We need a wafer transfer robot for the middle of our vacuum transfer chambers, about 300 a year. It carries our two existing wafer arms, turns them to face any station, then pushes one out while the other draws back. Customers fit the arms on site, so it ships without them. In the crate, whatever moves the arms mustn't be able to swing more than 60 degrees relative to their mountings.

It drops in from above and closes a 240 mm opening in the chamber floor: eight M6 on a 284 circle, 6 mm dowels on the same circle at 45 and 215 degrees. Keep it within 105 mm above the floor face and 115 below, and under 22 kg so two people can lower it in. The arms stand 238 mm apart, 116 behind the main axis. Each has a 72 mm foot, 6 deep, with four M4 on a 30 circle and two 5 mm dowels on a 60 circle. You move an arm by a pad 244 mm from its axis and 45 above its foot's underside, with two M5 threads 20 apart and 4 mm dowels 24 apart. From rest, one arm has to turn 60 degrees out while the other goes 45 in. An arm with blade and wafer is 3 kg, and a pad can put 10 N down on whatever moves it. Every driven axis must reach 180 deg/s in a quarter of a second, with 12 N m for short bursts. It must turn endlessly, know its angles at power-up without homing, stay clean over wafers, and never run into the arms' feet if control fails. The amplifiers are in our cabinet, at 200 V AC.

We're a precision turning and milling shop with three-axis mills and cylindrical grinding. We have no foundry or moulding tools.

---

**Two arms, one swing**

The arms fix much of the geometry, so I start with them. A motor for each arm plus one to turn them would be the obvious layout. A motor stage comes out at 45 mm high, and with a 10 mm neck under the flange two stages hang 100 mm below the floor. A third makes 145 against the 115 allowed. So there are two motors: one turns a table that carries both arms, the other swings a single drive link that pushes one arm and pulls the other.

A bracket reaches each pad from 44 mm to the side, so its wrist pivot runs at √(244² − 44²) = 240 mm from the arm's axis. A connecting link of 183 mm joins each wrist to an elbow on the drive link. Both links could share one elbow pin, but stacked they add 25 mm to a height of 91 and break the 105 limit. I put the elbows side by side instead, 193.5 mm out and 80 apart. With the drive link 85 degrees either side of the middle, the triangle of 240, 183 and the elbow-to-seat distance gives 67 degrees out for one arm and 52 in for the other.

At the outward end the connecting link passes only 69.7 mm from the main axis, so 12 N m puts 12 / 0.0697 = 172 N into it. That is the linkage's worst side load within these 85 degrees. Downward, 10 N on a pad acts 183 + 44 = 227 mm from the elbow, or 2.3 N m.

**Keeping the air out**

Shaft seals would rub or need a magnetic fluid, twice over on coaxial shafts and right under the wafers. Whole motors in the vacuum would leave their windings there to give off gas and hold their heat. I split each motor instead: rotor and bearings in vacuum, windings in room air, a stainless sleeve between them. Nothing rubs at the boundary, and no wire reaches a moving piece, so the table can turn endlessly.

The price is a magnetic gap of 2.25 mm a side. It holds 0.44 of clearance outside the magnets' guard, a 0.75 wall, and 0.5 to the stator. Air puts only 0.1 × 57.75 / 0.75 = 7.7 MPa of hoop stress into that wall, and over the 32 mm between foot and flange it buckles only at about 0.92 × 193,000 × (0.75 / 57.75)^2.5 × 57.75 / 32 = 6 MPa, so turning it is harder than loading it. Its outside is turned while the wall is thick, then the bore is cut in jaws that wrap it.

Each sleeve hangs from a flange with an O-ring, and its foot rests on a second ring, 0.3 mm clear of metal. With four heights at ±0.05 that gap runs from 0.1 to 0.5, and the 3 mm cord is squeezed 15 to 28%.

The robot's flange lies inside the chamber, so air pushes it up off the floor: π/4 × 266² × 0.1 = 5.6 kN, or 700 N on each M6. It is 6061, 300 mm across and 16 thick. In steel its 1.4 litres would weigh about 7 kg more and break the mass limit.

**Torque, shafts and angles**

Two 3 kg arms at 166 mm give 6 × 0.166² = 0.165 kg m²; with an estimated 0.09 for the robot's own pieces that is 0.26. Reaching 180 deg/s in 0.25 s takes 0.26 × 12.6 = 3.3 N m, before the arms' inertia about their own centres. I buy frameless ring motors of 150 × 14 mm, rated at 4 N m and 12 peak. They drive directly, since a reducer would add height, play and grease.

The upper motor turns a hollow shaft and the lower one a solid shaft inside it. Each runs in a matched back-to-back pair, 50 × 66 × 8. If both arms' centres were half a metre out, 60 N × 0.5 m = 30 N m over the pair's 16 mm is 1.9 kN, against a 5 kN rating. The inner shaft is long, so a 30 × 42 bearing joins the shafts at the top. It takes 172 × 130.5 / 95.5 = 235 N from the side load and 20 × 425 / 95.5 = 89 N from the two pads, against 2.9 kN. At the drive link four M5 hold by friction: 4 × 4.6 kN × 0.15 × 9 mm = 25 N m, twice the peak. A dowel in a radial slot keeps the zero.

For the angle at power-up each stage has an absolute resolver. Its rotor has 21 lobes for the fine reading and is 1.5 mm eccentric for the coarse one. The coarse angle may be wrong by half a lobe, 8.57 degrees, so the stator must sit within about 1.5 × sin 8.57° = 0.22 mm of the spindle, less the rotor's own play. That is why the resolver's case slides directly in the housing bore, and why these seats are held to IT7.

**Pivots and plates**

Elbows and wrists are four equal pivots, the wrists upside down: a stainless pin, a pair of 17 × 26 × 5 bearings ground for 100 N of preload, a retainer and a cap. The 2.3 N m gives about 5 MPa in the 17 mm journal. The bearings' load centres are 15 mm apart, so each carries some 150 N from it, besides half of the 172 N.

Table, drive link, connecting links and brackets are milled from 6061 plate. The drive link runs 2 mm above the table, so its elbow screws are countersunk from below.

**A link that must work and also park**

The stroke takes 170 degrees and the crate allows 60. Two fixed posts on the table could give one or the other. I set two acetal posts at 92 mm radius so that the link has 87 degrees each way on the working side and 51 in all behind them. One post is fixed and gives the swing its zero. The other lifts out to let the link through, then goes back as the second stop. At the working stops the drive link is still 36 mm clear of the arms' feet. Peak torque presses a post with 12 / 0.083 = 145 N, about 4 MPa in bending at its socket.

**Making and building it**

At 300 a year, without foundry or moulds, round pieces are turned and plates are milled; only the magnets' guard and a steel screen between motor and resolver are laser-cut from sheet. Bearing seat, sleeve pilot and spigot come from one chucking in the upper housing, which keeps the lower shaft in line with its sleeve and housing. Windows are open at the top, so a three-axis mill cuts them straight down. Shaft journals are ground.

Four leads leave sideways through wide windows and end in plugs; no board sits on the robot. Each lead is moulded into a block glued behind a 4 mm wall of the stator frame, so a pull doesn't reach the coils.

Assembly starts with the flange upside down: outer shaft and its bearings, rotor, sleeve, then the upper stage with the inner shaft, then the lower stage, all drawn up by eight M6 × 90. The drive turns over, the top bearing is pressed on with an anvil under the inner shaft, and the bottom is closed and leak-tested. Table and linkage follow, and the removable post goes in last. Changing a stator later opens a foot seal, so the drive needs another leak test. I accept that for the short stack.

**Against the brief**

- Height 91 above and 100 below the floor face: met.
- Mass: about 19 kg by estimate, under 22; to be weighed.
- Arm angles 67 out and 52 in: met.
- Turn axis: to be tested. It needs 3.3 N m with the arms' centres over their seats, but their own inertia comes on top. Peak torque can bring 12 / 12.6 = 0.95 kg m² up to speed in time, which two arms with their centres half a metre out would exceed.
- Swing axis: to be tested. The arms' inertia about their own axes isn't given; rated torque can bring 4 / 12.6 = 0.32 kg m² up to speed in time, and peak three times that. For both axes I need the arms' inertia and centres of mass from you before release; beyond these limits the motors must grow.
- 12 N m bursts: met, the motors' rated peak. 10 N on a pad: met; with the side load a pivot bearing carries 150 + 86 = 236 N, and dents at an estimated 90 × 227 / 15 = 1.4 kN.
- Endless turning: met. Chamber interface: met, with eight M6 and both dowels on the 284 circle and a 204 mm body for the 240 opening. Arm interfaces: met, with 72 × 6 seats 238 apart and 116 back, and pads at 244 and 45. 200 V supply: met, as the motors are rated.
- Angle at power-up: to be tested on each robot; the coarse reading must stay within 6 degrees of the fine one.
- Cleanliness: to be tested.
- Clear of the arms' feet: not met yet. By position there are 36 mm, but only once the removable post is back in; if it is forgotten, nothing stops the link on that side. So before the arms go on, the controller must hold the table still with the upper motor and turn the link slowly out each way with no more than 1 N m, which presses a post with 1 / 0.083 = 12 N. Unless a post stops it within a degree of 87 on both sides, the controller must give no torque for work. Speed is what is still unguarded. If control runs away, peak torque over the 174 degrees between the posts puts in 12 × 3.04 = 36 J; at acetal's 70 MPa or so a post takes 145 × 70 / 4 = 2.5 kN, and would have to give 14 mm. Before release, a speed guard apart from the controller must be added that cuts both motors' torque when either the table's turn or the link's swing relative to it goes just above 180 deg/s, at the cost of a device in your cabinet. Still to be worked out are how it reads both resolvers without the controller, since the swing is the difference of their angles, and how quickly it must cut. The model has neither this guard nor the controller's check. Even at 180 deg/s, 0.32 kg m² brings ½ × 0.32 × 3.14² = 1.6 J, for which a post must give 0.6 mm at 2.5 kN. Whether it can is to be worked out, and a buffer added if not. The posts' strength in a full-speed knock with arms fitted is to be tested.
- Crate swing relative to the arms' seats: met for the drive link, at 51 degrees of 60, but not for the connecting links and brackets, whose elbows swing about 247. There is no brake, so the table, elbows and wrists still turn freely and must be tied. A clamp for the links must be added; the model has none.

The pivots are the delicate spot: a hand leaning on a stretched link with about 90 N would, by estimate, dent their bearings. That stays open until a support for handling, or a stronger bearing, is drawn.

design.py (build123d, millimetres) builds the pieces and their assembly, and ends with product, the parts list, where each made piece names the folder of its shop programs. Its other words: bodies: what moves as one, the first standing still; joins: how the copies of a body hold; joints: a tree, each at 0 in the pose drawn; after: joints that move first; holds_by: the pair that keeps a setting, or hand, or load; stops: copies that meet at the end of a range; cables: drawn only; order: each copy with the way it comes from, and how far; show: about six seconds of the product at work; stands: false if it is held, hung or bolted down; mounted: what a wall, door or bench holds; comes_out: pulls right out; part_of: the larger machine; carries: the load of its use; yearly: how many are made in a year; spec: the ratings, loads, sizes and flows of such a product; turn: leaves its place by turning; drives: what moves each axis; tools: tool points with their payload; tolerances: datums, sizes and fits that matter, by piece. Part 1 of 2:

FILE: design.py
"""The upper motor turns the turntable, on whose seats the arms stand. The lower motor swings the drive link
which works the arms through two connecting links and their brackets. Rotors and bearings run in vacuum,
behind thin sleeves; all windings stay in air.

The drive link works over the turntable's nose, between two posts. It stands parked behind them, for shipping without arms.
One post is fixed and gives the swing its zero. The other is a gate: it lifts out to let the link through, and goes back as the second stop."""
import math

from build123d import *


# ---------------------------------------------------------------- sizes

TURN, SWING = -18.7, -3.8
ELBOW_POSE = (5.8, -6.8)  # right, left
WRIST_POSE = (-4.5, 47.5)

# Edges and fits
LEAD, BREAK = 0.5, 0.3  # lead-in chamfer, broken edge
SLIP, PILOT, BOND = 0.04, 0.1, 0.1  # play on the diameter: sliding seat or spigot, loose pilot, bonded seat
DOWEL_FIT = 0.02  # a dowel is this tight in one piece and this free in the other
SEAT_ROOT = 0.2  # the most that a turned bearing seat is rounded at its shoulder; the rings' corners are 0.3
CLAMP_GAP = 0.4  # a piece that clamps a bearing pair stands this clear of every other face; a pair may be 0.25 under its width

# Screws, by thread size
PITCH = {2: 0.4, 3: 0.5, 4: 0.7, 5: 0.8, 6: 1.0}
CLEAR = {2: 2.4, 3: 3.4, 4: 4.5, 5: 5.5, 6: 6.6}
HEAD_D = {3: 5.5, 4: 7, 5: 8.5, 6: 10}  # ISO 4762
KEY = {2: 1.5, 3: 2.5, 4: 3, 5: 4, 6: 5}
FLAT_HEAD = 2.24  # ISO 10642: head over thread diameter
RUN_OUT = 3  # pitches of core hole under a blind thread
VENT = {2: 0.5, 3: 0.8, 4: 1, 5: 1.3}  # screws in blind holes in the vacuum are hollow
WASHER_D, WASHER_T = 10, 1  # ISO 7089, M5
SPRING_D, SPRING_T = {4: 7, 5: 8.8}, {4: 1.2, 5: 1.6}  # DIN 7980
TOOTHED_T, TOOTHED_TEETH = 0.6, 14  # DIN 6798 A, M5
WAVE_BORE, WAVE_D, WAVE_T = 3.2, 7, 0.5  # DIN 137, M3


def polar(radius, angles, centre=(0, 0)):
    return [(centre[0] + radius * math.cos(math.radians(a)), centre[1] + radius * math.sin(math.radians(a))) for a in angles]


def ring(radius, count, start=0, centre=(0, 0)):
    return polar(radius, [start + k * 360 / count for k in range(count)], centre)


# Motor tiers. Heights count from the underside of a tier; both tiers are alike
TIER = 45
BAND_D, WALL_D, ROOM_D = 204, 192, 170
FLOOR, CONE_TOP = 10, 17
WINDOW_W, WINDOW_ANGLES = 25, (0, 90, 180, 270)
LEAD_WINDOW_W, LEAD_ANGLE = 83, -45
BOLT_R = 90.5
LUG_SPOTS = polar(BOLT_R, WINDOW_ANGLES)
EARTH_ANGLE, EARTH_Z, EARTH_TAP = 30, 30, (4, 6)
WELL_D, WELL_Z = 146, 5  # room for the lower end windings
CEILING = TIER - 1.5  # the face that a sleeve hangs from
TIER_SPIGOT_Z = TIER - 4  # end of the spigot that enters a tier from above; it centres the two spindles within 0.05
TIE_SPOTS = polar(BOLT_R, [a + s for a in WINDOW_ANGLES for s in (-12.5, 12.5)])
TIE_SINK, TIE_TAP = (11, 9), (6, 11)  # diameter and depth
LOWER_PIN_SPOT, UPPER_PIN_SPOT, CLOCK_PIN = polar(BOLT_R, [135]), polar(BOLT_R, [225]), (4, 10)  # a dowel on top of each tier
SLOT_TRAVEL = 2  # a dowel that only clocks a piece enters a slot that is this much longer than wide
CAP_D, CAP_SPOTS, CAP_SUNK = 167, ring(77, 8, 22.5), 1.5  # bottom cap

# Motor and resolver: frameless ring units, ordered with a gap that is wide enough for the sleeve
STATOR_D, STATOR_BORE, STATOR_RIM = 150, 116.5, 3
ROTOR_D, ROTOR_BORE = 112, 98
MOTOR_Z, MOTOR_STACK, MOTOR_END, MAGNET_OVER = 11, 14, 4, 2
MOTOR_SLOTS, MOTOR_POLES = 36, 42
RESOLVER_Z, RESOLVER_STACK, RESOLVER_END, RESOLVER_ROTOR_H, RESOLVER_SLOTS = 34, 4, 1.5, 5, 24
# The rotor's rim is eccentric: the coarse winding reads this once a turn, and the fine one reads its lobes. The coarse angle may be half a lobe,
# 8.57 degrees, out, so the stator may be 0.21 off the spindle. Its three seats (in the case, in the housing, on the spigot) are held to IT7 for this
RESOLVER_THROW, RESOLVER_LOBES = 1.5, MOTOR_POLES // 2
LOBE_R, LOBE_DEPTH = 7, 2  # the hollow between two lobes
SCREEN_D, SCREEN_BORE, SCREEN_T, SCREEN_NOTCH = 153.6, 117, 0.91, (72.3, 22)  # steel ring between motor and resolver; its notch's foot and width

# Stator frame and resolver case
FRAME_TOP, LUG_R, LUG_ROOT = 28, 6, 5
FRAME_D = ROOM_D - 0.6  # clear of the housing: the frame is centred by the case
EARTH_LUG_SPOT, EARTH_FACE = LUG_SPOTS[1:2], (13, TOOTHED_T)  # a bare spot face on the far lug takes the toothed washer that earths the frame
REGISTER_D, REGISTER_TOP = 154, 31
BLOCK_X, BLOCK_W, BLOCK_CORNER = 91, 77, 4  # the flat block in the wide window, from which the leads come
TAIL_X, TAIL_ROOM_W, TAIL_ROOM_Z, TAIL_CORNER = 87, 40, 13, 3.5  # its pocket for both lead-outs, whose front wall takes the cables' pull
TAIL_PLAY, TAIL_ARC = 0.1, 8  # glue round a lead-out, and width of the web to its coils
TRAY_W, TAIL_SPAN, TAIL_BOW, TAIL_BEND = 9, 32, 3, 2.5  # a slot through the pocket's floor, and the thermistor's tail that lies in it
SOCKET, SOCKET_WALL, SOCKET_SUNK = (4.5, 3.5, 4.5), 0.5, 1.1  # JST ZH, 2 poles: the socket for that tail; its plug stands out as far as it is sunk
SOCKET_PITCH, SOCKET_GRIP, TAIL_WIRE_D = 1.5, 0.04, 0.8  # the plug holds by friction, and is this much thicker than its room
CABLE_Y, CABLE_Z, CABLE_D, BOOT_L = 10, 18.5, 6, 6
NOTCH_W = 10  # a lead-out's tongue fills it
CASE_D, CASE_TOP = ROOM_D - SLIP, 40.5  # the case slides in the bore that takes the spigot, and so centres both stators
CASE_FLAT_X = BOLT_R - 6.5  # a flat behind each lug leaves room for a nut driver
CASE_SPOTS, CASE_SINK, CASE_TAP = ring(80.5, 4, 20), (6, 3.5), (3, 8)

# Vacuum sleeve and its O-rings
SLEEVE_BORE, SLEEVE_WALL = 114, 0.75
SLEEVE_FLANGE_D, SLEEVE_FLANGE_T, SLEEVE_FOOT_BORE, SLEEVE_FOOT_T = 144, 3.5, 100, 3
SLEEVE_SPOTS, SLEEVE_TAP, SLEEVE_PILOT_H = ring(67, 6), (3, 6), 4
CORD, GROOVE_W, GROOVE_H = 2, 2.7, 1.5
FOOT_SEAL, FOOT_GROOVE_D, FOOT_GROOVE_W, FOOT_GROOVE_H = (104, 3), 106, 4, 2.05  # the ring is stretched on by 2%, and stays put upside down
# The foot rests on its O-ring only. Tier, ceiling, sleeve and well each hold +-0.05 in height: the gap is 0.1 to 0.5, the squeeze 15 to 28%
FOOT_GAP = 0.3
FOOT_Z = WELL_Z + FOOT_GAP

# Main bearings, a matched back-to-back pair for each shaft, on h5 in H6; clamping the rings face to face gives the preload
MAIN_BEARING = JOURNAL_D, BEARING_D, BEARING_W = 50, 66, 8
BEARING_Z = 31.5
BEARING_TOP = BEARING_Z + 2 * BEARING_W
INNER_LAND_D, OUTER_LAND_D = 54, 62.5
BOSS_D, BOSS_Z, RETAINER_T = 88, 30.5, 5
RETAINER_SPOTS, RETAINER_TAP = ring(38.5, 6), (3, 7.5)

# Rotor hub and magnet guard
MAGNET_Z, MAGNET_TOP = MOTOR_Z - MAGNET_OVER, MOTOR_Z + MOTOR_STACK + MAGNET_OVER
COLLAR_TOP = RESOLVER_Z + (RESOLVER_STACK - RESOLVER_ROTOR_H) / 2
DRUM_BORE, DRUM_TOP = 92, COLLAR_TOP + RESOLVER_ROTOR_H
WEB_Z, WEB_TOP, SHAFT_END, SHAFT_BORE = 15, 24, 20.5, 34
HUB_FLOOR = SHAFT_END - CLAMP_GAP  # the hub bears on the spacer, not on the shaft's end
HUB_SPOTS, HUB_TAP = ring(21, 6), (4, 8)
HUB_PIN_SPOT, SHAFT_PIN = polar(21, [30]), (3, 8)
GUARD_T, GUARD_H = 0.46, 23

# Flange. Heights count from the top of the upper tier
FLANGE_D, FLANGE_T, FLANGE_CHAMFER = 300, 16, 2
NECK_D, NECK_H, FLANGE_BORE = 200, 10, 72
FLANGE_TOP = NECK_H + FLANGE_T
MOUNT_R = 142
MOUNT_SPOTS, MOUNT_SINK = ring(MOUNT_R, 8, 22.5), (12, 7)  # chamber face: 8 x M6 ISO 4762 on a 284 circle
MOUNT_PIN_SPOT, MOUNT_PIN_D = polar(MOUNT_R, [45]), 6
MOUNT_SLOT_SPOT = polar(MOUNT_R, [215])  # the second dowel's slot, off the diameter so that the flange fits one way only
SHIELD_SPOTS, SHIELD_TAP = [(s * x, y) for x, y in ((67, -96), (121, 17)) for s in (1, -1)], (4, 7)
HOME_R = 67.5
HOME_SPOTS, HOME_HOLE = ring(HOME_R, 4), (5, 7)  # blind, under the path of the turntable's nose
CHAMBER_SEAL, CHAMBER_GROOVE_D, CHAMBER_GROOVE_W, CHAMBER_GROOVE_H = (250, 4), 255, 5.4, 3  # the ring is stretched on by 2% and stays put

# Levels above the floor
TABLE_Z, TABLE_T = 2 * TIER + FLANGE_TOP + 2.5, 22
TABLE_TOP = TABLE_Z + TABLE_T
CRANK_Z, CRANK_T = TABLE_TOP + 2, 15
CRANK_TOP = CRANK_Z + CRANK_T

# Shafts. Heights count from the floor
HEAD_BOSS_D = 94
HEAD_FLANGE_D, HEAD_FLANGE_T = 118, 8  # under the turntable
OUTER_NECK_D, INNER_BODY_D, SHOULDER_H = 68, 32, 3.5
PUMP_SPOTS, PUMP_D = ring(41, 2, 90), 9  # pump-out holes through the outer shaft's head
TABLE_SPOTS, TABLE_SINK = ring(53, 6, 30), (7.5, 5.4)
TABLE_PIN_SPOT = polar(53, [180])
PILOT_BEARING = PILOT_D, PILOT_OD, PILOT_W = 30, 42, 7
PILOT_Z, PILOT_FLOAT, PILOT_LAND_D = TABLE_TOP - 9, 0.5, 33.6
PILOT_SEAT_D, PILOT_KEEP = PILOT_OD + 0.02, 0.1  # the outer ring floats; the inner one is tight, and its spacer only keeps it
PILOT_JOURNAL_D = PILOT_D + 0.01  # ground to h5, which is the bearing's k5
SPIGOT_H, CENTRE_D = 3, 4
INNER_TOP = CRANK_Z + SPIGOT_H
CRANK_SPOTS, CRANK_TAP, CRANK_PIN_SPOT = ring(9, 4, 45), (5, 11.5), polar(10.5, [0])
CRANK_VENT_D = 2  # through the drive link's web, so that the shaft's centre hole traps no air

# Turntable
SEAT_X, SEAT_Y, WING_R = -116, 119, 42.5
TABLE_DISCS = [(52, 0, 28), (SEAT_X, SEAT_Y, WING_R), (SEAT_X, -SEAT_Y, WING_R)]
SEAT_SPOTS = [(SEAT_X, s * SEAT_Y) for s in (1, -1)]
SEAT, SEAT_CHAMFER, SEAT_HOLE_D, SEAT_ANGLE = (72, 6), 1, 16, 30
SEAT_TAP_SPOTS, SEAT_TAP = [p for s in (1, -1) for p in ring(15, 4, -s * SEAT_ANGLE, (SEAT_X, s * SEAT_Y))], (4, 8)
SEAT_PIN_SPOTS = [p for s in (1, -1) for p in ring(30, 2, -s * SEAT_ANGLE, (SEAT_X, s * SEAT_Y))]
SEAT_PIN, SEAT_PIN_DEPTH = (5, 10), 6
TABLE_POCKET, TABLE_POCKET_DEPTH = [(-80, 42, 10), (-138, 60, 10), (-138, -60, 10), (-80, -42, 10)], 16
POST_R, POST_ANGLE, POST_D, POST_H = 92, 59, 15, 11.5
POST_SPOTS = polar(POST_R, (180 - POST_ANGLE, 180 + POST_ANGLE))
POST_SINK, POST_SUNK = (7.2, 4), 12  # a post stands in a socket, which takes the knock and gives it the same place each time
POST_SEAT, POST_SCREW_L = POST_H - POST_SINK[1], 25  # the screw takes 0.2 N m, on a wave washer, and can be undone any number of times
PLUG_SPOT, PLUG_D, PLUG_H, PLUG_SUNK, PLUG_WAY_D = [(HOME_R, 0)], 14, 8, 1.5, 11  # it covers the way of the homing pin
PLUG_TAP = 3  # a post's screw goes in here and draws the plug
PLUG_RING, PLUG_LIP_D, PLUG_GROOVE_D, PLUG_GROOVE_Z, PLUG_GROOVE_W = (11, 1.5), 12.5, 11.5, 2, 2  # an O-ring holds it in

# Pivots. Heights count from the face that the pin is screwed to
LINK_W, LINK_GAP, LINK_H = 39, 1, 24
PIVOT_TOP = LINK_GAP + LINK_H
PIVOT_CAP_T, PIVOT_CAP_SPOTS, PIVOT_CAP_TAP = 1.5, ring(16.25, 3, 60), (2, 5.5)
PIVOT_CAP_Z = PIVOT_TOP - PIVOT_CAP_T
CAP_BOSS_D, CAP_BOSS_Z = 36.5, PIVOT_TOP - 3  # the cap is thicker under its screws, which clamp the outer rings through it
PIN_SPOTS = ring(11, 3, 60)
SPIGOT_D, PIN_FLANGE_D, PIN_FLANGE_T, PIN_TAP = 8, 32, 5.5, (4, 8)
PIVOT_BEARING = PIN_D, PIVOT_OD, PIVOT_W = 17, 26, 5  # 71803, a back-to-back pair that is ground for its preload, on h6 in H7
PIVOT_Z, PIVOT_RETAINER_T = 7.5, 3.5
PIN_LAND_D, PIVOT_RING_D, PIVOT_LAND_D = 18.8, 19.5, 23.5  # what bears on the inner rings and on the outer rings
STACK_TOP = PIVOT_Z + 2 * PIVOT_W
PIN_TOP = STACK_TOP - CLAMP_GAP  # short of its bearings, so that the retainer clamps their rings
PIN_ROOM = (PIN_FLANGE_D + 1, PIN_FLANGE_T + 0.5 - LINK_GAP)

# Drive link
ELBOW_X, ELBOW_Y, CRANK_HUB_R, CRANK_CHAMFER = -193.5, 40, 32.5, 3
ELBOW_SPOTS = [(ELBOW_X, -ELBOW_Y), (ELBOW_X, ELBOW_Y)]  # right, left
CRANK_DISCS = [(0, 0, CRANK_HUB_R), *((x, y, LINK_W / 2) for x, y in ELBOW_SPOTS[::-1])]
CRANK_HOLES = [((-147, 0), 70), ((-65, 0), 20)]
CRANK_RECESS = (28, 7)
ELBOW_SCREW_SPOTS = [(x + u, y + v) for x, y in ELBOW_SPOTS for u, v in PIN_SPOTS]

# Connecting link and arm bracket
LINK_L, BEAM_T, CAP_SEAT_D = 183, 12, 42
LINK_DISCS = [(0, 0, LINK_W / 2), (LINK_L, 0, LINK_W / 2)]
LINK_POCKET, LINK_POCKET_DEPTH = [(38, 0, 14.5), (LINK_L - 38, 0, 14.5)], 7
WRIST_Z = PIVOT_TOP + LINK_GAP
BRACKET_L, BRACKET_T, BRACKET_CORNER = 50, 7.5, 2
BRACKET_DISCS = [(0, 0, LINK_W / 2), *((BRACKET_L - BRACKET_CORNER, s * (LINK_W / 2 - BRACKET_CORNER), BRACKET_CORNER) for s in (-1, 1))]
NOSE_X, NOSE_DROP, LEDGE_X, LEDGE_DROP = 20.5, 4, 38, 2.5
# The nose's underside lies on the wafer arm. Two M5 x 12, ISO 4762, go down from the ledge into the arm's threads, 20 apart
ARM_SPOTS, ARM_SINK = [(44, -10), (44, 10)], (9.5, 5)
ARM_PIN_SPOTS, ARM_PIN = [(29, -12), (29, 12)], (4, 10)  # for the arm's two dowels

# ---------------------------------------------------------------- features


def outline(points):
    """A turned profile, given as (diameter, z) or (diameter, z, chamfer), as (radius, z) with the chamfers cut."""
    corners, out = [Vector(p[0] / 2, p[1]) for p in points], []
    for k, (p, corner) in enumerate(zip(points, corners)):
        sides = (corners[k - 1], corners[(k + 1) % len(corners)])
        out += [corner + (side - corner).normalized() * p[2] for side in sides] if len(p) > 2 else [corner]
    return [(v.X, v.Y) for v in out]


def section(points):
    return Face(Wire.make_polygon([(r, 0, z) for r, z in outline(points)]))


def annulus(bore, outer, z0, z1, edge=0.0):
    return [(d, z, edge) if edge else (d, z) for d, z in ((bore, z0), (outer, z0), (outer, z1), (bore, z1))]


def tangents(discs):
    """The straight sides round discs (x, y, radius) that are listed anticlockwise."""
    sides = []
    for (x0, y0, r0), (x1, y1, r1) in zip(discs, discs[1:] + discs[:1]):
        normal = math.degrees(math.atan2(y1 - y0, x1 - x0) - math.acos((r0 - r1) / math.hypot(x1 - x0, y1 - y0)))
        sides.append((*polar(r0, [normal], (x0, y0)), *polar(r1, [normal], (x1, y1))))
    return sides


def plan(discs):
    """The sketch of a plate: the discs and the straight sides between them."""
    sides = tangents(discs)
    with BuildSketch() as sketch:
        with BuildLine():
            for (a, b), (c, _) in zip(sides, sides[1:] + sides[:1]):
                side = Line(a, b)
                TangentArc(b, c, tangent=side % 1)
        make_face()
    return sketch.sketch


def downward(z, spots=((0, 0),)):
    return Locations(*[(x, y, z) for x, y in spots])


def upward(z, spots=((0, 0),)):
    return Locations(*[Location((x, y, z), (180, 0, 0)) for x, y in spots])


def point_depth(d):
    return d / 2 / math.tan(math.radians(59))


class RoundCut(BasePartObject):
    """A hole along -z, by the (diameter, z) of its wall."""

    def __init__(self, wall):
        ends = [(0, wall[-1][1])] * (wall[-1][0] > 0) + [(0, wall[0][1])]
        super().__init__(Solid.revolve(section(wall + ends), 360, Axis.Z), mode=Mode.SUBTRACT)


class Bore(RoundCut):
    def __init__(self, d, depth, lead=0.0):
        super().__init__(([(d + 2 * lead, 0), (d, -lead)] if lead else [(d, 0)]) + [(d, -depth)])


class DrilledHole(RoundCut):
    def __init__(self, d, depth):
        super().__init__([(d, 0), (d, -depth), (0, -depth - point_depth(d))])


class TappedHole(RoundCut):
    def __init__(self, d, depth):
        core, drilled = d - PITCH[d], depth + RUN_OUT * PITCH[d]
        super().__init__([(d, 0), (d, -depth), (core, -depth), (core, -drilled), (0, -drilled - point_depth(core))])


def dowel_depth(pin, seated=None):
    """A reamed hole takes half of its pin, unless told otherwise."""
    return seated or pin[1] / 2 + 0.5


def dowel_bore(pin, seated=None):
    return round(pin[0] + (-DOWEL_FIT if seated else DOWEL_FIT), 2)


class DowelHole(RoundCut):
    def __init__(self, pin, seated=None):
        d, core, depth = dowel_bore(pin, seated), pin[0] - 0.2, dowel_depth(pin, seated)
        super().__init__([(d, 0), (d, -depth), (core, -depth), (core, -depth - 1), (0, -depth - 1 - point_depth(core))])


class Countersink(RoundCut):
    def __init__(self, d, through, sunk=0.0):
        mouth = FLAT_HEAD * d + 2 * sunk
        super().__init__([(mouth, 0), (CLEAR[d], -(mouth - CLEAR[d]) / 2), (CLEAR[d], -through)])


def slot(width, angle):
    """The sketch of a cut from the axis outward, through a tier's wall."""
    return Rot(0, 0, angle) * Pos(BAND_D / 2, 0) * Face.make_rect(BAND_D, width)


def dowel_slot(spot, toward, width):
    """The discs of a dowel's slot, which points at what centres the piece."""
    angle = math.degrees(math.atan2(toward[1] - spot[1], toward[0] - spot[0]))
    return [(x, y, width / 2) for x, y in ring(SLOT_TRAVEL / 2, 2, angle, spot)]


def oblong(x0, x1, y0, y1, corner):
    """The discs of a rectangle with round corners, x outward through the wide window."""
    corners = [(x0 + corner, y0 + corner), (x1 - corner, y0 + corner), (x1 - corner, y1 - corner), (x0 + corner, y1 - corner)]
    return [(*tuple(Vector(p).rotate(Axis.Z, LEAD_ANGLE))[:2], corner) for p in corners]


LEADS = Rot(0, 0, LEAD_ANGLE)
WINDOWS = [(WINDOW_W, a) for a in WINDOW_ANGLES] + [(LEAD_WINDOW_W, LEAD_ANGLE)]
FOOT_GROOVE = annulus(FOOT_GROOVE_D, FOOT_GROOVE_D + 2 * FOOT_GROOVE_W, WELL_Z - FOOT_GROOVE_H, WELL_Z)
SLEEVE_PILOT_D = SLEEVE_BORE - PILOT
SLEEVE_RECESS = annulus(SLEEVE_PILOT_D, WELL_D, TIER_SPIGOT_Z - TIER, CEILING - TIER)
LOWER_PIN_SLOT, UPPER_PIN_SLOT = (dowel_slot(spot, (0, 0), dowel_bore(CLOCK_PIN)) for spot in LOWER_PIN_SPOT + UPPER_PIN_SPOT)
HUB_PIN_SLOT, TABLE_PIN_SLOT, CRANK_PIN_SLOT = (dowel_slot(spot, (0, 0), dowel_bore(SHAFT_PIN)) for spot in HUB_PIN_SPOT + TABLE_PIN_SPOT + CRANK_PIN_SPOT)
MOUNT_SLOT = dowel_slot(*MOUNT_SLOT_SPOT, *MOUNT_PIN_SPOT, MOUNT_PIN_D + DOWEL_FIT)

# ---------------------------------------------------------------- the drive's fixed pieces

TIER_WALL = [(BAND_D, 0, LEAD), (BAND_D, FLOOR), (WALL_D, CONE_TOP), (WALL_D, TIER, BREAK), (ROOM_D, TIER, LEAD),
             (ROOM_D, FLOOR), (WELL_D, FLOOR, LEAD), (WELL_D, WELL_Z)]
# What hangs into the tier below: bearing seat, pilot for the sleeve, spigot for the housing
TIER_CEILING = [(d, z - TIER, *edge) for d, z, *edge in [
    (OUTER_LAND_D, BEARING_TOP), (BEARING_D, BEARING_TOP), (BEARING_D, BOSS_Z, LEAD), (BOSS_D, BOSS_Z, LEAD),
    (BOSS_D, CEILING - SLEEVE_PILOT_H), (SLEEVE_PILOT_D, CEILING - SLEEVE_PILOT_H, LEAD), (SLEEVE_PILOT_D, TIER_SPIGOT_Z),
    (ROOM_D - SLIP, TIER_SPIGOT_Z, LEAD), (ROOM_D - SLIP, TIER)]]
LOWER_HOUSING = TIER_WALL + [(CAP_D + 2 * PILOT, WELL_Z), (CAP_D + 2 * PILOT, 0, LEAD)]
UPPER_HOUSING = TIER_WALL + [(OUTER_LAND_D, WELL_Z, BREAK)] + TIER_CEILING
FLANGE = [(NECK_D, 0, LEAD), (NECK_D, NECK_H), (FLANGE_D, NECK_H, FLANGE_CHAMFER), (FLANGE_D, FLANGE_TOP, FLANGE_CHAMFER),
          (FLANGE_BORE, FLANGE_TOP, LEAD), (FLANGE_BORE, WELL_Z), (OUTER_LAND_D, WELL_Z, BREAK)] + TIER_CEILING


def make_lower_housing():
    with BuildPart() as housing:
        revolve(section(LOWER_HOUSING), Axis.Z)
        for width, angle in WINDOWS:
            extrude(Pos(0, 0, FLOOR) * slot(width, angle), TIER, mode=Mode.SUBTRACT)
        with downward(FLOOR, LUG_SPOTS):
            Bore(5, FLOOR)
        with upward(0, TIE_SPOTS):
            Bore(*TIE_SINK)
            Bore(CLEAR[6], TIER)
        with downward(FLOOR, CAP_SPOTS):
            Bore(3, FLOOR - WELL_Z)
        with downward(TIER, LOWER_PIN_SPOT):
            DowelHole(CLOCK_PIN, CLOCK_PIN[1] / 2)
        with Locations(Rot(0, 0, EARTH_ANGLE) * Location((WALL_D / 2, 0, EARTH_Z), (0, 90, 0))):
            TappedHole(*EARTH_TAP)  # for the chamber's earth strap
    return housing.part


def make_upper_housing():
    with BuildPart() as housing:
        revolve(section(UPPER_HOUSING), Axis.Z)
        for width, angle in WINDOWS:
            extrude(Pos(0, 0, FLOOR) * slot(width, angle), TIER, mode=Mode.SUBTRACT)
        revolve(section(FOOT_GROOVE), Axis.Z, mode=Mode.SUBTRACT)
        revolve(section(SLEEVE_RECESS), Axis.Z, mode=Mode.SUBTRACT)
        with downward(FLOOR, LUG_SPOTS):
            Bore(CLEAR[5], FLOOR)
        with downward(TIER, TIE_SPOTS):
            Bore(CLEAR[6], TIER)
        with downward(WELL_Z, SLEEVE_SPOTS):
            Bore(3, WELL_Z + TIER - CEILING)
        with upward(BOSS_Z - TIER, RETAINER_SPOTS):
            TappedHole(*RETAINER_TAP)
        with downward(TIER, UPPER_PIN_SPOT):
            DowelHole(CLOCK_PIN, CLOCK_PIN[1] / 2)
        extrude(plan(LOWER_PIN_SLOT), dowel_depth(CLOCK_PIN), mode=Mode.SUBTRACT)
    return housing.part


def make_flange():
    with BuildPart() as flange:
        revolve(section(FLANGE), Axis.Z)
        revolve(section(SLEEVE_RECESS), Axis.Z, mode=Mode.SUBTRACT)
        revolve(section(annulus(CHAMBER_GROOVE_D, CHAMBER_GROOVE_D + 2 * CHAMBER_GROOVE_W, NECK_H, NECK_H + CHAMBER_GROOVE_H)), Axis.Z, mode=Mode.SUBTRACT)
        with downward(FLANGE_TOP, MOUNT_SPOTS):
            Bore(*MOUNT_SINK, LEAD)
            Bore(CLEAR[6], FLANGE_T)
        with downward(FLANGE_TOP, MOUNT_PIN_SPOT):
            Bore(MOUNT_PIN_D, FLANGE_T, LEAD)
        extrude(plan(MOUNT_SLOT), FLANGE_TOP, mode=Mode.SUBTRACT)
        with downward(FLANGE_TOP, SHIELD_SPOTS):
            TappedHole(*SHIELD_TAP)
        with downward(FLANGE_TOP, HOME_SPOTS):
            DrilledHole(*HOME_HOLE)
        with upward(0, TIE_SPOTS):  # every hole from the air side is blind
            TappedHole(*TIE_TAP)
        with upward(CEILING - TIER, SLEEVE_SPOTS):
            TappedHole(*SLEEVE_TAP)
        with upward(BOSS_Z - TIER, RETAINER_SPOTS):
            TappedHole(*RETAINER_TAP)
        extrude(plan(UPPER_PIN_SLOT), dowel_depth(CLOCK_PIN), mode=Mode.SUBTRACT)
    return flange.part


BOTTOM_CAP = [(0, 0), (CAP_D, 0, BREAK), (CAP_D, WELL_Z, LEAD), (0, WELL_Z)]


def make_bottom_cap():
    with BuildPart() as cap:
        revolve(section(BOTTOM_CAP), Axis.Z)
        revolve(section(FOOT_GROOVE), Axis.Z, mode=Mode.SUBTRACT)
        with upward(0, CAP_SPOTS):
            Countersink(3, WELL_Z, CAP_SUNK)
    return cap.part


SLEEVE_D, SLEEVE_FLANGE_Z = SLEEVE_BORE + 2 * SLEEVE_WALL, CEILING - SLEEVE_FLANGE_T
SLEEVE = [(SLEEVE_FOOT_BORE, FOOT_Z, BREAK), (SLEEVE_D, FOOT_Z, LEAD), (SLEEVE_D, SLEEVE_FLANGE_Z), (SLEEVE_FLANGE_D, SLEEVE_FLANGE_Z, BREAK),
          (SLEEVE_FLANGE_D, CEILING, BREAK), (SLEEVE_BORE + 2 * GROOVE_W, CEILING), (SLEEVE_BORE + 2 * GROOVE_W, CEILING - GROOVE_H),
          (SLEEVE_BORE, CEILING - GROOVE_H, BREAK), (SLEEVE_BORE, FOOT_Z + SLEEVE_FOOT_T), (SLEEVE_FOOT_BORE, FOOT_Z + SLEEVE_FOOT_T, BREAK)]


def make_vacuum_sleeve():
    with BuildPart() as sleeve:
        revolve(section(SLEEVE), Axis.Z)
        with upward(SLEEVE_FLANGE_Z, SLEEVE_SPOTS):
            Countersink(3, SLEEVE_FLANGE_T)
    return sleeve.part


TAIL_ROOM = oblong(WELL_D / 2 - 2 * TAIL_CORNER, TAIL_X, -TAIL_ROOM_W / 2, TAIL_ROOM_W / 2, TAIL_CORNER)
TRAY = oblong(TAIL_X - TRAY_W, TAIL_X, -TAIL_ROOM_W / 2, TAIL_ROOM_W / 2, TAIL_CORNER)  # open from below, until the housing's floor shuts it


def frame_profile(outer):
    return [(WELL_D, FLOOR, BREAK), (outer, FLOOR), (outer, FRAME_TOP), (REGISTER_D - PILOT, FRAME_TOP), (REGISTER_D - PILOT, REGISTER_TOP, BREAK),
            (STATOR_D + BOND, REGISTER_TOP, LEAD), (STATOR_D + BOND, MOTOR_Z), (WELL_D, MOTOR_Z)]


def frame_plan():
    with BuildSketch() as sketch:
        Circle(FRAME_D / 2)
        with PolarLocations(BOLT_R - LUG_R, len(LUG_SPOTS)):
            SlotCenterToCenter(2 * LUG_R, 2 * LUG_R)
        add(plan(oblong(0, BLOCK_X, -BLOCK_W / 2, BLOCK_W / 2, BLOCK_CORNER)))
        fillet([v for v in vertices() if abs(math.hypot(v.X, v.Y) - FRAME_D / 2) < 0.01], LUG_ROOT)
    return sketch.sketch


def make_stator_frame():
    with BuildPart() as frame:
        revolve(section(frame_profile(BAND_D)), Axis.Z)
        extrude(frame_plan(), TIER, mode=Mode.INTERSECT)
        extrude(Pos(0, 0, TAIL_ROOM_Z) * plan(TAIL_ROOM), TIER, mode=Mode.SUBTRACT)
        extrude(plan(TRAY), TAIL_ROOM_Z, mode=Mode.SUBTRACT)
        with Locations(LEADS), downward(TAIL_ROOM_Z, [(TAIL_X, -CABLE_Y), (TAIL_X, CABLE_Y)]):
            Box(BLOCK_X - TAIL_X, NOTCH_W, TIER, align=(Align.MIN, Align.CENTER, Align.MIN), mode=Mode.SUBTRACT)
        with downward(FRAME_TOP, LUG_SPOTS):
            Bore(CLEAR[5], FRAME_TOP - FLOOR)
        with downward(FRAME_TOP, EARTH_LUG_SPOT):
            Bore(*EARTH_FACE)
        with downward(FRAME_TOP, CASE_SPOTS):
            TappedHole(*CASE_TAP)
    return frame.part


CASE_Z, SCREEN_TOP = FRAME_TOP + CLAMP_GAP, REGISTER_TOP + SCREEN_T  # the case bears on the flux screen, and so clamps and earths it
RESOLVER_CASE = [(REGISTER_D, CASE_Z, LEAD), (CASE_D, CASE_Z, LEAD), (CASE_D, CASE_TOP, BREAK), (WELL_D, CASE_TOP, BREAK),
                 (WELL_D, RESOLVER_Z + RESOLVER_STACK), (STATOR_D + SLIP, RESOLVER_Z + RESOLVER_STACK),
                 (STATOR_D + SLIP, SCREEN_TOP, LEAD), (REGISTER_D, SCREEN_TOP)]
TAIL_ANGLE = math.degrees(math.asin(2 * CABLE_Y / REGISTER_D))  # the middle of a lead-out, from the middle of the window


def make_resolver_case():
    with BuildPart() as case:
        revolve(section(RESOLVER_CASE), Axis.Z)
        with BuildSketch():
            Rectangle(2 * CASE_FLAT_X, 2 * CASE_FLAT_X)
        extrude(amount=CASE_TOP, mode=Mode.INTERSECT)
        with downward(CASE_TOP, CASE_SPOTS):
            Bore(*CASE_SINK)
            Bore(CLEAR[3], CASE_TOP - CASE_Z)
    return case.part


def make_flux_screen():
    foot, width = SCREEN_NOTCH
    with BuildPart() as screen:
        with BuildSketch():
            Circle(SCREEN_D / 2)
            Circle(SCREEN_BORE / 2, mode=Mode.SUBTRACT)
            with Locations((foot, 0)):  # for the resolver's lead-out, outside the coils
                Rectangle(width, width, align=(Align.MIN, Align.CENTER), mode=Mode.SUBTRACT)
        extrude(amount=SCREEN_T)
    return screen.part


RETAINER_TOP = BOSS_Z - CLAMP_GAP
RETAINER_Z = RETAINER_TOP - RETAINER_T
BEARING_RETAINER = [(OUTER_LAND_D, RETAINER_Z, BREAK), (BOSS_D, RETAINER_Z, BREAK), (BOSS_D, RETAINER_TOP, BREAK), (BEARING_D - PILOT, RETAINER_TOP),
                    (BEARING_D - PILOT, BEARING_Z, BREAK), (OUTER_LAND_D, BEARING_Z)]


def make_bearing_retainer():
    with BuildPart() as retainer:
        revolve(section(BEARING_RETAINER), Axis.Z)
        with upward(RETAINER_Z, RETAINER_SPOTS):
            Countersink(3, RETAINER_T)
    return retainer.part


# ---------------------------------------------------------------- rotors and shafts

DRUM_D = ROTOR_BORE - BOND
ROTOR_HUB = [(DRUM_BORE, MAGNET_Z, BREAK), (DRUM_D, MAGNET_Z, LEAD), (DRUM_D, MAGNET_TOP), (ROTOR_D, MAGNET_TOP, BREAK), (ROTOR_D, COLLAR_TOP, BREAK),
             (DRUM_D, COLLAR_TOP), (DRUM_D, DRUM_TOP, LEAD), (DRUM_BORE, DRUM_TOP, BREAK), (DRUM_BORE, WEB_TOP), (JOURNAL_D + SLIP, WEB_TOP, LEAD),
             (JOURNAL_D + SLIP, HUB_FLOOR), (SHAFT_BORE, HUB_FLOOR, BREAK), (SHAFT_BORE, WEB_Z, BREAK), (DRUM_BORE, WEB_Z)]


def make_rotor_hub():
    with BuildPart() as hub:
        revolve(section(ROTOR_HUB), Axis.Z)
        with downward(HUB_FLOOR, HUB_SPOTS):
            Bore(CLEAR[4], HUB_FLOOR - WEB_Z)
        extrude(Pos(0, 0, WEB_Z) * plan(HUB_PIN_SLOT), HUB_FLOOR - WEB_Z, mode=Mode.SUBTRACT)
    return hub.part


GUARD_BORE = ROTOR_D + 2 * BOND


def make_magnet_guard():
    with BuildPart() as guard:
        revolve(section(annulus(GUARD_BORE, GUARD_BORE + 2 * GUARD_T, 0, GUARD_H)), Axis.Z)
    return guard.part


BEARING_SPACER = annulus(JOURNAL_D + SLIP, INNER_LAND_D, WEB_TOP, BEARING_Z, BREAK)
PILOT_SPACER = annulus(PILOT_D + SLIP, PILOT_LAND_D, 0, CRANK_Z - PILOT_Z - PILOT_W - PILOT_KEEP, BREAK)


def make_bearing_spacer():
    with BuildPart() as spacer:
        revolve(section(BEARING_SPACER), Axis.Z)
    return spacer.part


def make_pilot_spacer():
    with BuildPart() as spacer:
        revolve(section(PILOT_SPACER), Axis.Z)
    return spacer.part


def journal(base):
    """A shaft's lower end: the seat of its bearings and the shoulder above them."""
    return [(JOURNAL_D, base + SHAFT_END, LEAD), (JOURNAL_D, base + BEARING_TOP), (INNER_LAND_D, base + BEARING_TOP)]


HEAD_FLANGE_TOP = TABLE_Z + HEAD_FLANGE_T
OUTER_SHAFT = journal(TIER) + [
    (INNER_LAND_D, TIER + BEARING_TOP + SHOULDER_H), (OUTER_NECK_D, TIER + BEARING_TOP + SHOULDER_H, LEAD), (OUTER_NECK_D, TABLE_Z),
    (HEAD_FLANGE_D, TABLE_Z, LEAD), (HEAD_FLANGE_D, HEAD_FLANGE_TOP, LEAD), (HEAD_BOSS_D - SLIP, HEAD_FLANGE_TOP), (HEAD_BOSS_D - SLIP, TABLE_TOP, LEAD),
    (PILOT_SEAT_D, TABLE_TOP, LEAD), (PILOT_SEAT_D, PILOT_Z - PILOT_FLOAT), (SHAFT_BORE, PILOT_Z - PILOT_FLOAT, BREAK), (SHAFT_BORE, TIER + SHAFT_END, LEAD)]
INNER_SHAFT = [(0, SHAFT_END)] + journal(0) + [
    (INNER_LAND_D, BEARING_TOP + SHOULDER_H, LEAD), (INNER_BODY_D, BEARING_TOP + SHOULDER_H), (INNER_BODY_D, PILOT_Z), (PILOT_JOURNAL_D, PILOT_Z),
    (PILOT_JOURNAL_D, INNER_TOP, LEAD), (0, INNER_TOP)]
TABLE_PIN_VENT_D = SHAFT_PIN[0] - 0.2  # the dowel's core hole runs through the head's flange, and vents its slot in the turntable


def make_outer_shaft():
    with BuildPart() as shaft:
        revolve(section(OUTER_SHAFT), Axis.Z)
        with downward(TABLE_TOP, PUMP_SPOTS):
            Bore(PUMP_D, TABLE_T)
        with downward(HEAD_FLANGE_TOP, TABLE_SPOTS):
            Bore(4, HEAD_FLANGE_T)
        with downward(HEAD_FLANGE_TOP, TABLE_PIN_SPOT):
            Bore(dowel_bore(SHAFT_PIN, SHAFT_PIN[1] / 2), SHAFT_PIN[1] / 2)
            Bore(TABLE_PIN_VENT_D, HEAD_FLANGE_T)
        with upward(TIER + SHAFT_END, HUB_SPOTS):
            TappedHole(*HUB_TAP)
        with upward(TIER + SHAFT_END, HUB_PIN_SPOT):
            DowelHole(SHAFT_PIN, SHAFT_PIN[1] / 2)
    return shaft.part


def make_inner_shaft():
    with BuildPart() as shaft:
        revolve(section(INNER_SHAFT), Axis.Z)
        for end in (downward(INNER_TOP), upward(SHAFT_END)):
            with end:
                RoundCut([(CENTRE_D, 0), (0, -CENTRE_D / 2 / math.tan(math.radians(30)))])  # centre hole, for grinding
        with downward(INNER_TOP, CRANK_SPOTS):
            TappedHole(*CRANK_TAP)
        with downward(INNER_TOP, CRANK_PIN_SPOT):
            DowelHole(SHAFT_PIN, SHAFT_PIN[1] / 2)
        with upward(SHAFT_END, HUB_SPOTS):
            TappedHole(*HUB_TAP)
        with upward(SHAFT_END, HUB_PIN_SPOT):
            DowelHole(SHAFT_PIN, SHAFT_PIN[1] / 2)
    return shaft.part


# ---------------------------------------------------------------- turntable and links

HEAD_ROOM = (HEAD_FLANGE_D + 1, HEAD_FLANGE_T)
SPIGOT_HOLE = (SPIGOT_D, SPIGOT_H + 0.5)


def make_turntable():
    with BuildPart() as table:
        extrude(plan(TABLE_DISCS), TABLE_T)
        chamfer(edges().filter_by(Plane.XY), LEAD)
        extrude(plan(TABLE_POCKET), TABLE_POCKET_DEPTH, mode=Mode.SUBTRACT)
        with upward(0):
            Bore(*HEAD_ROOM, LEAD)
        with upward(HEAD_FLANGE_T):
            Bore(HEAD_BOSS_D, TABLE_T, LEAD)
        extrude(Pos(0, 0, HEAD_FLANGE_T) * plan(TABLE_PIN_SLOT), dowel_depth(SHAFT_PIN), mode=Mode.SUBTRACT)
        chamfer(edges(Select.LAST).group_by(Axis.Z)[0], LEAD)
        with downward(TABLE_T, TABLE_SPOTS):
            Bore(*TABLE_SINK)
            Bore(CLEAR[4], TABLE_T)
        with downward(TABLE_T, SEAT_SPOTS):  # the wafer arms' seats
            Bore(*SEAT, SEAT_CHAMFER)
            Bore(SEAT_HOLE_D, TABLE_T)
        with downward(TABLE_T - SEAT[1], SEAT_TAP_SPOTS):
            TappedHole(*SEAT_TAP)
        with downward(TABLE_T - SEAT[1], SEAT_PIN_SPOTS):
            DowelHole(SEAT_PIN, SEAT_PIN_DEPTH)
        with downward(TABLE_T, POST_SPOTS):
            Bore(POST_D, POST_SUNK, LEAD)
            Bore(3, TABLE_T)
        with downward(TABLE_T, PLUG_SPOT):
            Bore(PLUG_D, PLUG_SUNK + PLUG_H, LEAD)
            Bore(PLUG_WAY_D, TABLE_T)
    return table.part


STOP_POST = [(CLEAR[3], -POST_SUNK), (POST_D - PILOT, -POST_SUNK, LEAD), (POST_D - PILOT, POST_H, LEAD),
             (POST_SINK[0], POST_H), (POST_SINK[0], POST_SEAT), (CLEAR[3], POST_SEAT)]
PLUG_GROOVE_TOP = PLUG_GROOVE_Z + PLUG_GROOVE_W
ACCESS_PLUG = [(0, 0), (PLUG_LIP_D, 0, BREAK), (PLUG_LIP_D, PLUG_GROOVE_TOP), (PLUG_D - PILOT, PLUG_GROOVE_TOP), (PLUG_D - PILOT, PLUG_H, BREAK), (0, PLUG_H)]


def make_stop_post():
    with BuildPart() as post:
        revolve(section(STOP_POST), Axis.Z)
    return post.part


def make_access_plug():
    with BuildPart() as plug:
        revolve(section(ACCESS_PLUG), Axis.Z)
        revolve(section(annulus(PLUG_GROOVE_D, PLUG_D, PLUG_GROOVE_Z, PLUG_GROOVE_TOP)), Axis.Z, mode=Mode.SUBTRACT)
        with downward(PLUG_H):
            Bore(PLUG_TAP, PLUG_H)
    return plug.part


CRANK_SEAT = (PILOT_D + SLIP, SPIGOT_H)
CRANK_PIN_LEAD_ANGLE = 60  # included; the dowel enters its slot before the shaft enters the seat


def make_drive_link():
    with BuildPart() as crank:
        extrude(plan(CRANK_DISCS), CRANK_T)
        chamfer(edges().group_by(Axis.Z)[0], CRANK_CHAMFER)
        chamfer(edges().group_by(Axis.Z)[-1], BREAK)
        for spot, d in CRANK_HOLES:
            with downward(CRANK_T, [spot]):
                Bore(d, CRANK_T, LEAD)
        with upward(0):
            Bore(*CRANK_SEAT, LEAD)
        with downward(CRANK_T):
            Bore(*CRANK_RECESS)
            Bore(CRANK_VENT_D, CRANK_T)
        with downward(CRANK_T, CRANK_SPOTS):
            Bore(CLEAR[5], CRANK_T)
        extrude(plan(CRANK_PIN_SLOT), CRANK_T, mode=Mode.SUBTRACT)
        seat_floor = faces().filter_by_position(Axis.Z, SPIGOT_H, SPIGOT_H).filter_by(Axis.Z)[0]
        chamfer(edges(Select.LAST).group_by(Axis.Z)[0], LEAD, angle=90 - CRANK_PIN_LEAD_ANGLE / 2, reference=seat_floor)
        with downward(CRANK_T, ELBOW_SPOTS):
            Bore(*SPIGOT_HOLE, LEAD)
        with upward(0, ELBOW_SCREW_SPOTS):
            Countersink(3, CRANK_T)
    return crank.part


BEAM_Z = PIVOT_TOP - BEAM_T
CAP_FLOOR = CAP_BOSS_Z - CLAMP_GAP
CAP_ROOM, PIVOT_BORE = (CAP_BOSS_D + BREAK, PIVOT_CAP_Z - CAP_FLOOR), (PIVOT_OD, CAP_FLOOR - PIVOT_Z)
WRIST = Location((LINK_L, 0, WRIST_Z), (180, 0, 0))  # the wrist is an elbow upside down


def make_connecting_link():
    with BuildPart() as link:
        extrude(Pos(0, 0, BEAM_Z) * plan(LINK_DISCS), BEAM_T)
        chamfer(edges().group_by(Axis.Z)[-1], LEAD)
        with downward(LINK_GAP, [disc[:2] for disc in LINK_DISCS]):
            Cylinder(LINK_W / 2, BEAM_Z - LINK_GAP, align=(Align.CENTER, Align.CENTER, Align.MIN))
        extrude(Pos(0, 0, BEAM_Z) * plan(LINK_POCKET), LINK_POCKET_DEPTH, mode=Mode.SUBTRACT)
        for pivot in (Location(), WRIST):
            with Locations(pivot):
                with downward(PIVOT_TOP):
                    Bore(CAP_SEAT_D, PIVOT_CAP_T)
                    Bore(PIVOT_LAND_D, LINK_H)
                with downward(PIVOT_CAP_Z):
                    Bore(*CAP_ROOM)
                with downward(CAP_FLOOR):
                    Bore(*PIVOT_BORE, LEAD)
                with downward(CAP_FLOOR, PIVOT_CAP_SPOTS):
                    TappedHole(*PIVOT_CAP_TAP)
                with upward(LINK_GAP):
                    Bore(*PIN_ROOM)
    return link.part


def make_arm_bracket():
    with BuildPart() as bracket:
        extrude(Pos(0, 0, -NOSE_DROP) * plan(BRACKET_DISCS), NOSE_DROP + BRACKET_T)
        chamfer(edges().filter_by(Plane.XY), LEAD)
        with Locations((NOSE_X, 0, 0)):  # room for the link's end
            Box(BRACKET_L, BRACKET_L, NOSE_DROP, align=(Align.MAX, Align.CENTER, Align.MAX), mode=Mode.SUBTRACT)
        with Locations((LEDGE_X, 0, BRACKET_T)):  # the ledge, in which the heads of the arm's screws are sunk
            Box(BRACKET_L, BRACKET_L, LEDGE_DROP, align=(Align.MIN, Align.CENTER, Align.MAX), mode=Mode.SUBTRACT)
        with downward(BRACKET_T - LEDGE_DROP, ARM_SPOTS):
            Bore(*ARM_SINK)
            Bore(CLEAR[5], BRACKET_T + NOSE_DROP)
        with upward(-NOSE_DROP, ARM_PIN_SPOTS):
            DowelHole(ARM_PIN)
        with downward(BRACKET_T, PIN_SPOTS):
            Countersink(3, BRACKET_T)
        with upward(0):
            Bore(*SPIGOT_HOLE, LEAD)
    return bracket.part


PIN_VENT_D = PIN_TAP[0] - PITCH[PIN_TAP[0]]  # the core hole runs through, and vents the pivot
PIVOT_PIN = [(PIN_VENT_D, -SPIGOT_H), (SPIGOT_D - SLIP, -SPIGOT_H, LEAD), (SPIGOT_D - SLIP, 0), (PIN_FLANGE_D, 0, BREAK), (PIN_FLANGE_D, PIN_FLANGE_T, BREAK),
             (PIN_LAND_D, PIN_FLANGE_T), (PIN_LAND_D, PIVOT_Z), (PIN_D, PIVOT_Z), (PIN_D, PIN_TOP, LEAD), (PIN_VENT_D, PIN_TOP)]
PIVOT_RETAINER = [(CLEAR[4], 0), (PIVOT_RING_D, 0), (PIVOT_RING_D, PIVOT_RETAINER_T, BREAK), (CLEAR[4], PIVOT_RETAINER_T, (4 * FLAT_HEAD - CLEAR[4]) / 2)]

PIVOT_CAP = [(0, CAP_BOSS_Z), (PIVOT_LAND_D - 1, CAP_BOSS_Z), (PIVOT_LAND_D - 1, STACK_TOP), (PIVOT_OD - PILOT, STACK_TOP, BREAK),
             (PIVOT_OD - PILOT, CAP_BOSS_Z), (CAP_BOSS_D, CAP_BOSS_Z, BREAK), (CAP_BOSS_D, PIVOT_CAP_Z + CLAMP_GAP), (LINK_W, PIVOT_CAP_Z + CLAMP_GAP),
             (LINK_W, PIVOT_TOP, BREAK), (0, PIVOT_TOP)]


def make_pivot_pin():
    with BuildPart() as pin:
        revolve(section(PIVOT_PIN), Axis.Z)
        with downward(PIN_TOP):
            Bore(*PIN_TAP)
        with upward(0, PIN_SPOTS):
            Bore(3, PIN_FLANGE_T)
    return pin.part


def make_pivot_retainer():
    with BuildPart() as retainer:
        revolve(section(PIVOT_RETAINER), Axis.Z)
    return retainer.part


def make_pivot_cap():
    with BuildPart() as cap:
        revolve(section(PIVOT_CAP), Axis.Z)
        with downward(PIVOT_TOP, PIVOT_CAP_SPOTS):
            Countersink(2, PIVOT_TOP - CAP_BOSS_Z)
    return cap.part


# ---------------------------------------------------------------- bought parts

COIL_BORE, COIL_D = STATOR_BORE + 2.6, STATOR_D - 2 * STATOR_RIM  # end windings


def make_stack(z, height, slots):
    with BuildPart() as stack:
        revolve(section(annulus(STATOR_BORE, STATOR_D, z, z + height, BREAK)), Axis.Z)
        with downward(z + height / 2), PolarLocations(STATOR_BORE / 2, slots):
            Box(2.4, 1.2, height, mode=Mode.SUBTRACT)  # slot mouths
    return stack.part


def make_windings(z, height, end, slots):
    with BuildPart() as windings:
        for root, tip in ((z, z - end), (z + height, z + height + end)):
            revolve(section([(COIL_BORE, root), (COIL_D, root), (COIL_D, tip, end / 4), (COIL_BORE, tip, end / 4)]), Axis.Z)
            with downward(tip), PolarLocations((COIL_BORE + COIL_D) / 4, slots, 180 / slots + LEAD_ANGLE + 5):
                Box(COIL_D - COIL_BORE, 1.5, end * 1.5, mode=Mode.SUBTRACT)  # between the coils
    return windings.part


TAIL_BORE, TAIL_TOP, MOTOR_TOP = STATOR_D + 1, FRAME_TOP - TAIL_PLAY, MOTOR_Z + MOTOR_STACK
# The webs in which the wires leave their coils: over the motor's stack, and down through the flux screen's notch
MOTOR_WEB = annulus(COIL_D, REGISTER_D, MOTOR_TOP + BREAK, TAIL_TOP)
RESOLVER_WEB = [(COIL_D, RESOLVER_Z - BREAK), (COIL_D, SCREEN_TOP + BREAK), (WELL_D, SCREEN_TOP + BREAK), (WELL_D, REGISTER_TOP), (TAIL_BORE, REGISTER_TOP - 1),
                (TAIL_BORE, MOTOR_TOP), (REGISTER_D - LEAD, MOTOR_TOP), (REGISTER_D - LEAD, SCREEN_TOP - BREAK),
                (STATOR_D - LEAD, SCREEN_TOP - BREAK), (STATOR_D - LEAD, RESOLVER_Z - BREAK)]


TAIL_Z = TAIL_ROOM_Z + TAIL_PLAY
SOCKET_PLACE = LEADS * Pos(TAIL_X - TRAY_W / 2, TAIL_SPAN / 2, TAIL_Z + SOCKET_SUNK)  # its mouth, which looks down through the tray
SOCKET_ROOM = [size - 2 * SOCKET_WALL for size in SOCKET]
ON_Z = (Align.CENTER, Align.CENTER, Align.MIN)


def make_lead_out(web, side, socket=False):
    """The block that is moulded round a cable's end. It lies behind the frame's front wall, and its tongue passes through the notch to the boot outside."""
    half, width = TAIL_ROOM_W / 2 - TAIL_PLAY, NOTCH_W - 2 * TAIL_PLAY
    with BuildPart() as tail:
        with BuildSketch(Plane.XY.offset(TAIL_Z)):
            add(plan(oblong(STATOR_BORE / 2, TAIL_X - TAIL_PLAY, -half, half, TAIL_CORNER)))
            with Locations(LEADS):
                with Locations((0, side * (TAIL_PLAY + half))):  # each fills one half of the pocket
                    Rectangle(BAND_D, 2 * half, mode=Mode.INTERSECT)
                with Locations((BLOCK_X, side * CABLE_Y)):
                    Rectangle(BLOCK_X - STATOR_D / 2, width, align=(Align.MAX, Align.CENTER))
            Circle(TAIL_BORE / 2, mode=Mode.SUBTRACT)
        extrude(amount=TAIL_TOP - TAIL_Z)
        if socket:
            with Locations(SOCKET_PLACE):
                Box(TRAY_W - 2 * TAIL_PLAY, TRAY_W, SOCKET_SUNK, align=(Align.CENTER, Align.CENTER, Align.MAX), mode=Mode.SUBTRACT)  # room to grip the plug
                Box(*SOCKET, align=ON_Z, mode=Mode.SUBTRACT)
        with Locations(LEADS * Location((BLOCK_X, side * CABLE_Y, CABLE_Z), (0, 90, 0))):
            Cone(width / 2 - BREAK, CABLE_D / 2 + LEAD, BOOT_L, align=ON_Z)
        revolve(Rot(0, 0, LEAD_ANGLE + side * TAIL_ANGLE - TAIL_ARC / 2) * section(web), Axis.Z, TAIL_ARC)
    return tail.part


def socket_plan(grip=0.0):
    """The plug's section; one corner is left out, as the key."""
    with BuildSketch() as sketch:
        Rectangle(SOCKET_ROOM[0] + grip, SOCKET_ROOM[1] + grip)
        with Locations((SOCKET_ROOM[0] / 2, SOCKET_ROOM[1] / 2)):
            Rectangle(2 * SOCKET_WALL, 2 * SOCKET_WALL, mode=Mode.SUBTRACT)
    return sketch.sketch


def make_thermistor_socket():
    with BuildPart() as socket:
        Box(*SOCKET, align=ON_Z)
        extrude(socket_plan(), SOCKET_ROOM[2], mode=Mode.SUBTRACT)
    return socket.part


def make_thermistor_plug():
    with BuildPart() as plug:
        Box(*SOCKET[:2], SOCKET_SUNK, align=(Align.CENTER, Align.CENTER, Align.MAX))
        extrude(socket_plan(SOCKET_GRIP), SOCKET_ROOM[2])
    return plug.part


def make_motor_rotor():
    with BuildPart() as rotor:
        revolve(section(annulus(ROTOR_BORE, ROTOR_D, MAGNET_Z, MAGNET_TOP, LEAD)), Axis.Z)
        with downward(MOTOR_Z + MOTOR_STACK / 2), PolarLocations(ROTOR_D / 2, MOTOR_POLES):
            Box(7, 0.5, MAGNET_TOP - MAGNET_Z, mode=Mode.SUBTRACT)  # between the magnets
    return rotor.part


def make_resolver_rotor():
    rim = ROTOR_D / 2 - RESOLVER_THROW
    with BuildPart() as rotor:
        with BuildSketch(Plane.XY.offset(COLLAR_TOP)):
            with Locations((RESOLVER_THROW, 0)):
                Circle(rim)
            for angle in (k * 360 / RESOLVER_LOBES for k in range(RESOLVER_LOBES)):  # one lobe for each pole pair, evenly spaced about the spindle
                with Locations(polar(rim + RESOLVER_THROW * math.cos(math.radians(angle)) + LOBE_R - LOBE_DEPTH, [angle])):
                    Circle(LOBE_R, mode=Mode.SUBTRACT)
        extrude(amount=RESOLVER_ROTOR_H)
        with upward(COLLAR_TOP):
            Bore(ROTOR_BORE, RESOLVER_ROTOR_H, LEAD)
    return rotor.part


def make_race(size, outer):
    """One ring of a thin-section bearing (bore, outside, width), with the balls' groove."""
    bore, od, width = size
    pitch, ball = (bore + od) / 2, (od - bore) / 4
    with BuildPart() as race:
        revolve(section(annulus(*((pitch + 0.6 * ball, od) if outer else (bore, pitch - 0.6 * ball)), 0, width, BREAK)), Axis.Z)
        with downward(width / 2):
            Torus(pitch / 2, 0.52 * ball, mode=Mode.SUBTRACT)
    return race.part


def make_balls(size, count):
    bore, od, width = size
    pitch, ball = (bore + od) / 2, (od - bore) / 4
    with BuildPart() as balls:
        revolve(section(annulus(pitch - 0.35 * ball, pitch + 0.35 * ball, width / 2 - 0.2 * ball, width / 2 + 0.6 * ball)), Axis.Z)  # cage
        with downward(width / 2), PolarLocations(pitch / 2, count):
            Sphere(ball / 2, rotation=(0, 0, 180))
    return balls.part


def make_ring(bore, outer, height, edge=0.0):
    with BuildPart() as part:
        revolve(section(annulus(bore, outer, 0, height, edge)), Axis.Z)
    return part.part


def make_screw(d, length, head, key, socket, vented):
    """A socket screw; head is the (diameter, z) of its head, from the shank up."""
    with BuildPart() as screw:
        revolve(section([(0, -length), (d, -length, 0.11 * d), *head, (0, head[-1][1])]), Axis.Z)
        with BuildSketch(Plane.XY.offset(head[-1][1])):
            RegularPolygon(key / 2, 6, major_radius=False)
        extrude(amount=-socket, mode=Mode.SUBTRACT)
        if vented:
            Hole(VENT[d] / 2)
    return screw.part


def make_cap_screw(d, length, vented=False):
    return make_screw(d, length, [(d, 0), (HEAD_D[d], 0), (HEAD_D[d], d, 0.1 * d)], KEY[d], 0.55 * d, vented)


def make_flat_screw(d, length, vented=False):
    return make_screw(d, length, [(d, -(FLAT_HEAD - 1) * d / 2), (FLAT_HEAD * d, 0)], 2 * d / 3, 0.44 * d, vented)


def make_nut():
    with BuildPart() as nut:
        with BuildSketch():
            RegularPolygon(4, 6, major_radius=False)
        extrude(amount=4.7)
        revolve(section([(5, 0), (8, 0), (9.4, 0.55), (9.4, 4.15), (8, 4.7), (5, 4.7)]), Axis.Z, mode=Mode.INTERSECT)
    return nut.part


def make_spring_washer(d):
    """As it lies, pressed flat."""
    outer, thickness = SPRING_D[d], SPRING_T[d]
    with BuildPart() as washer:
        revolve(section(annulus(d + 0.1, outer, 0, thickness)), Axis.Z)
        with Locations(Location((outer / 2, 0, thickness / 2), (30, 0, 0))):
            Box(outer / 2, 0.3, 4 * thickness, mode=Mode.SUBTRACT)
    return washer.part


def make_toothed_washer():
    """As it lies, pressed flat."""
    with BuildPart() as washer:
        revolve(section(annulus(5.3, WASHER_D, 0, TOOTHED_T)), Axis.Z)
        with PolarLocations(WASHER_D / 2, TOOTHED_TEETH):
            Box(2.6, 0.4, 4 * TOOTHED_T, mode=Mode.SUBTRACT)
    return washer.part


def make_dowel(d, length, vented=False):
    with BuildPart() as dowel:
        revolve(section([(0, 0), (d, 0, d / 10), (d, length, d / 10), (0, length)]), Axis.Z)
        if vented:
            with Locations((d / 2, 0, length / 2)):
                Box(0.2, d, length, mode=Mode.SUBTRACT)
    return dowel.part


def make_o_ring(bore, cord):
    """At the bore that it has when it is fitted."""
    with BuildPart() as seal:
        Torus((bore + cord) / 2, cord / 2)
    return seal.part


PLUG_RIBS, PLUG_RIB_PITCH = 6, 3.4
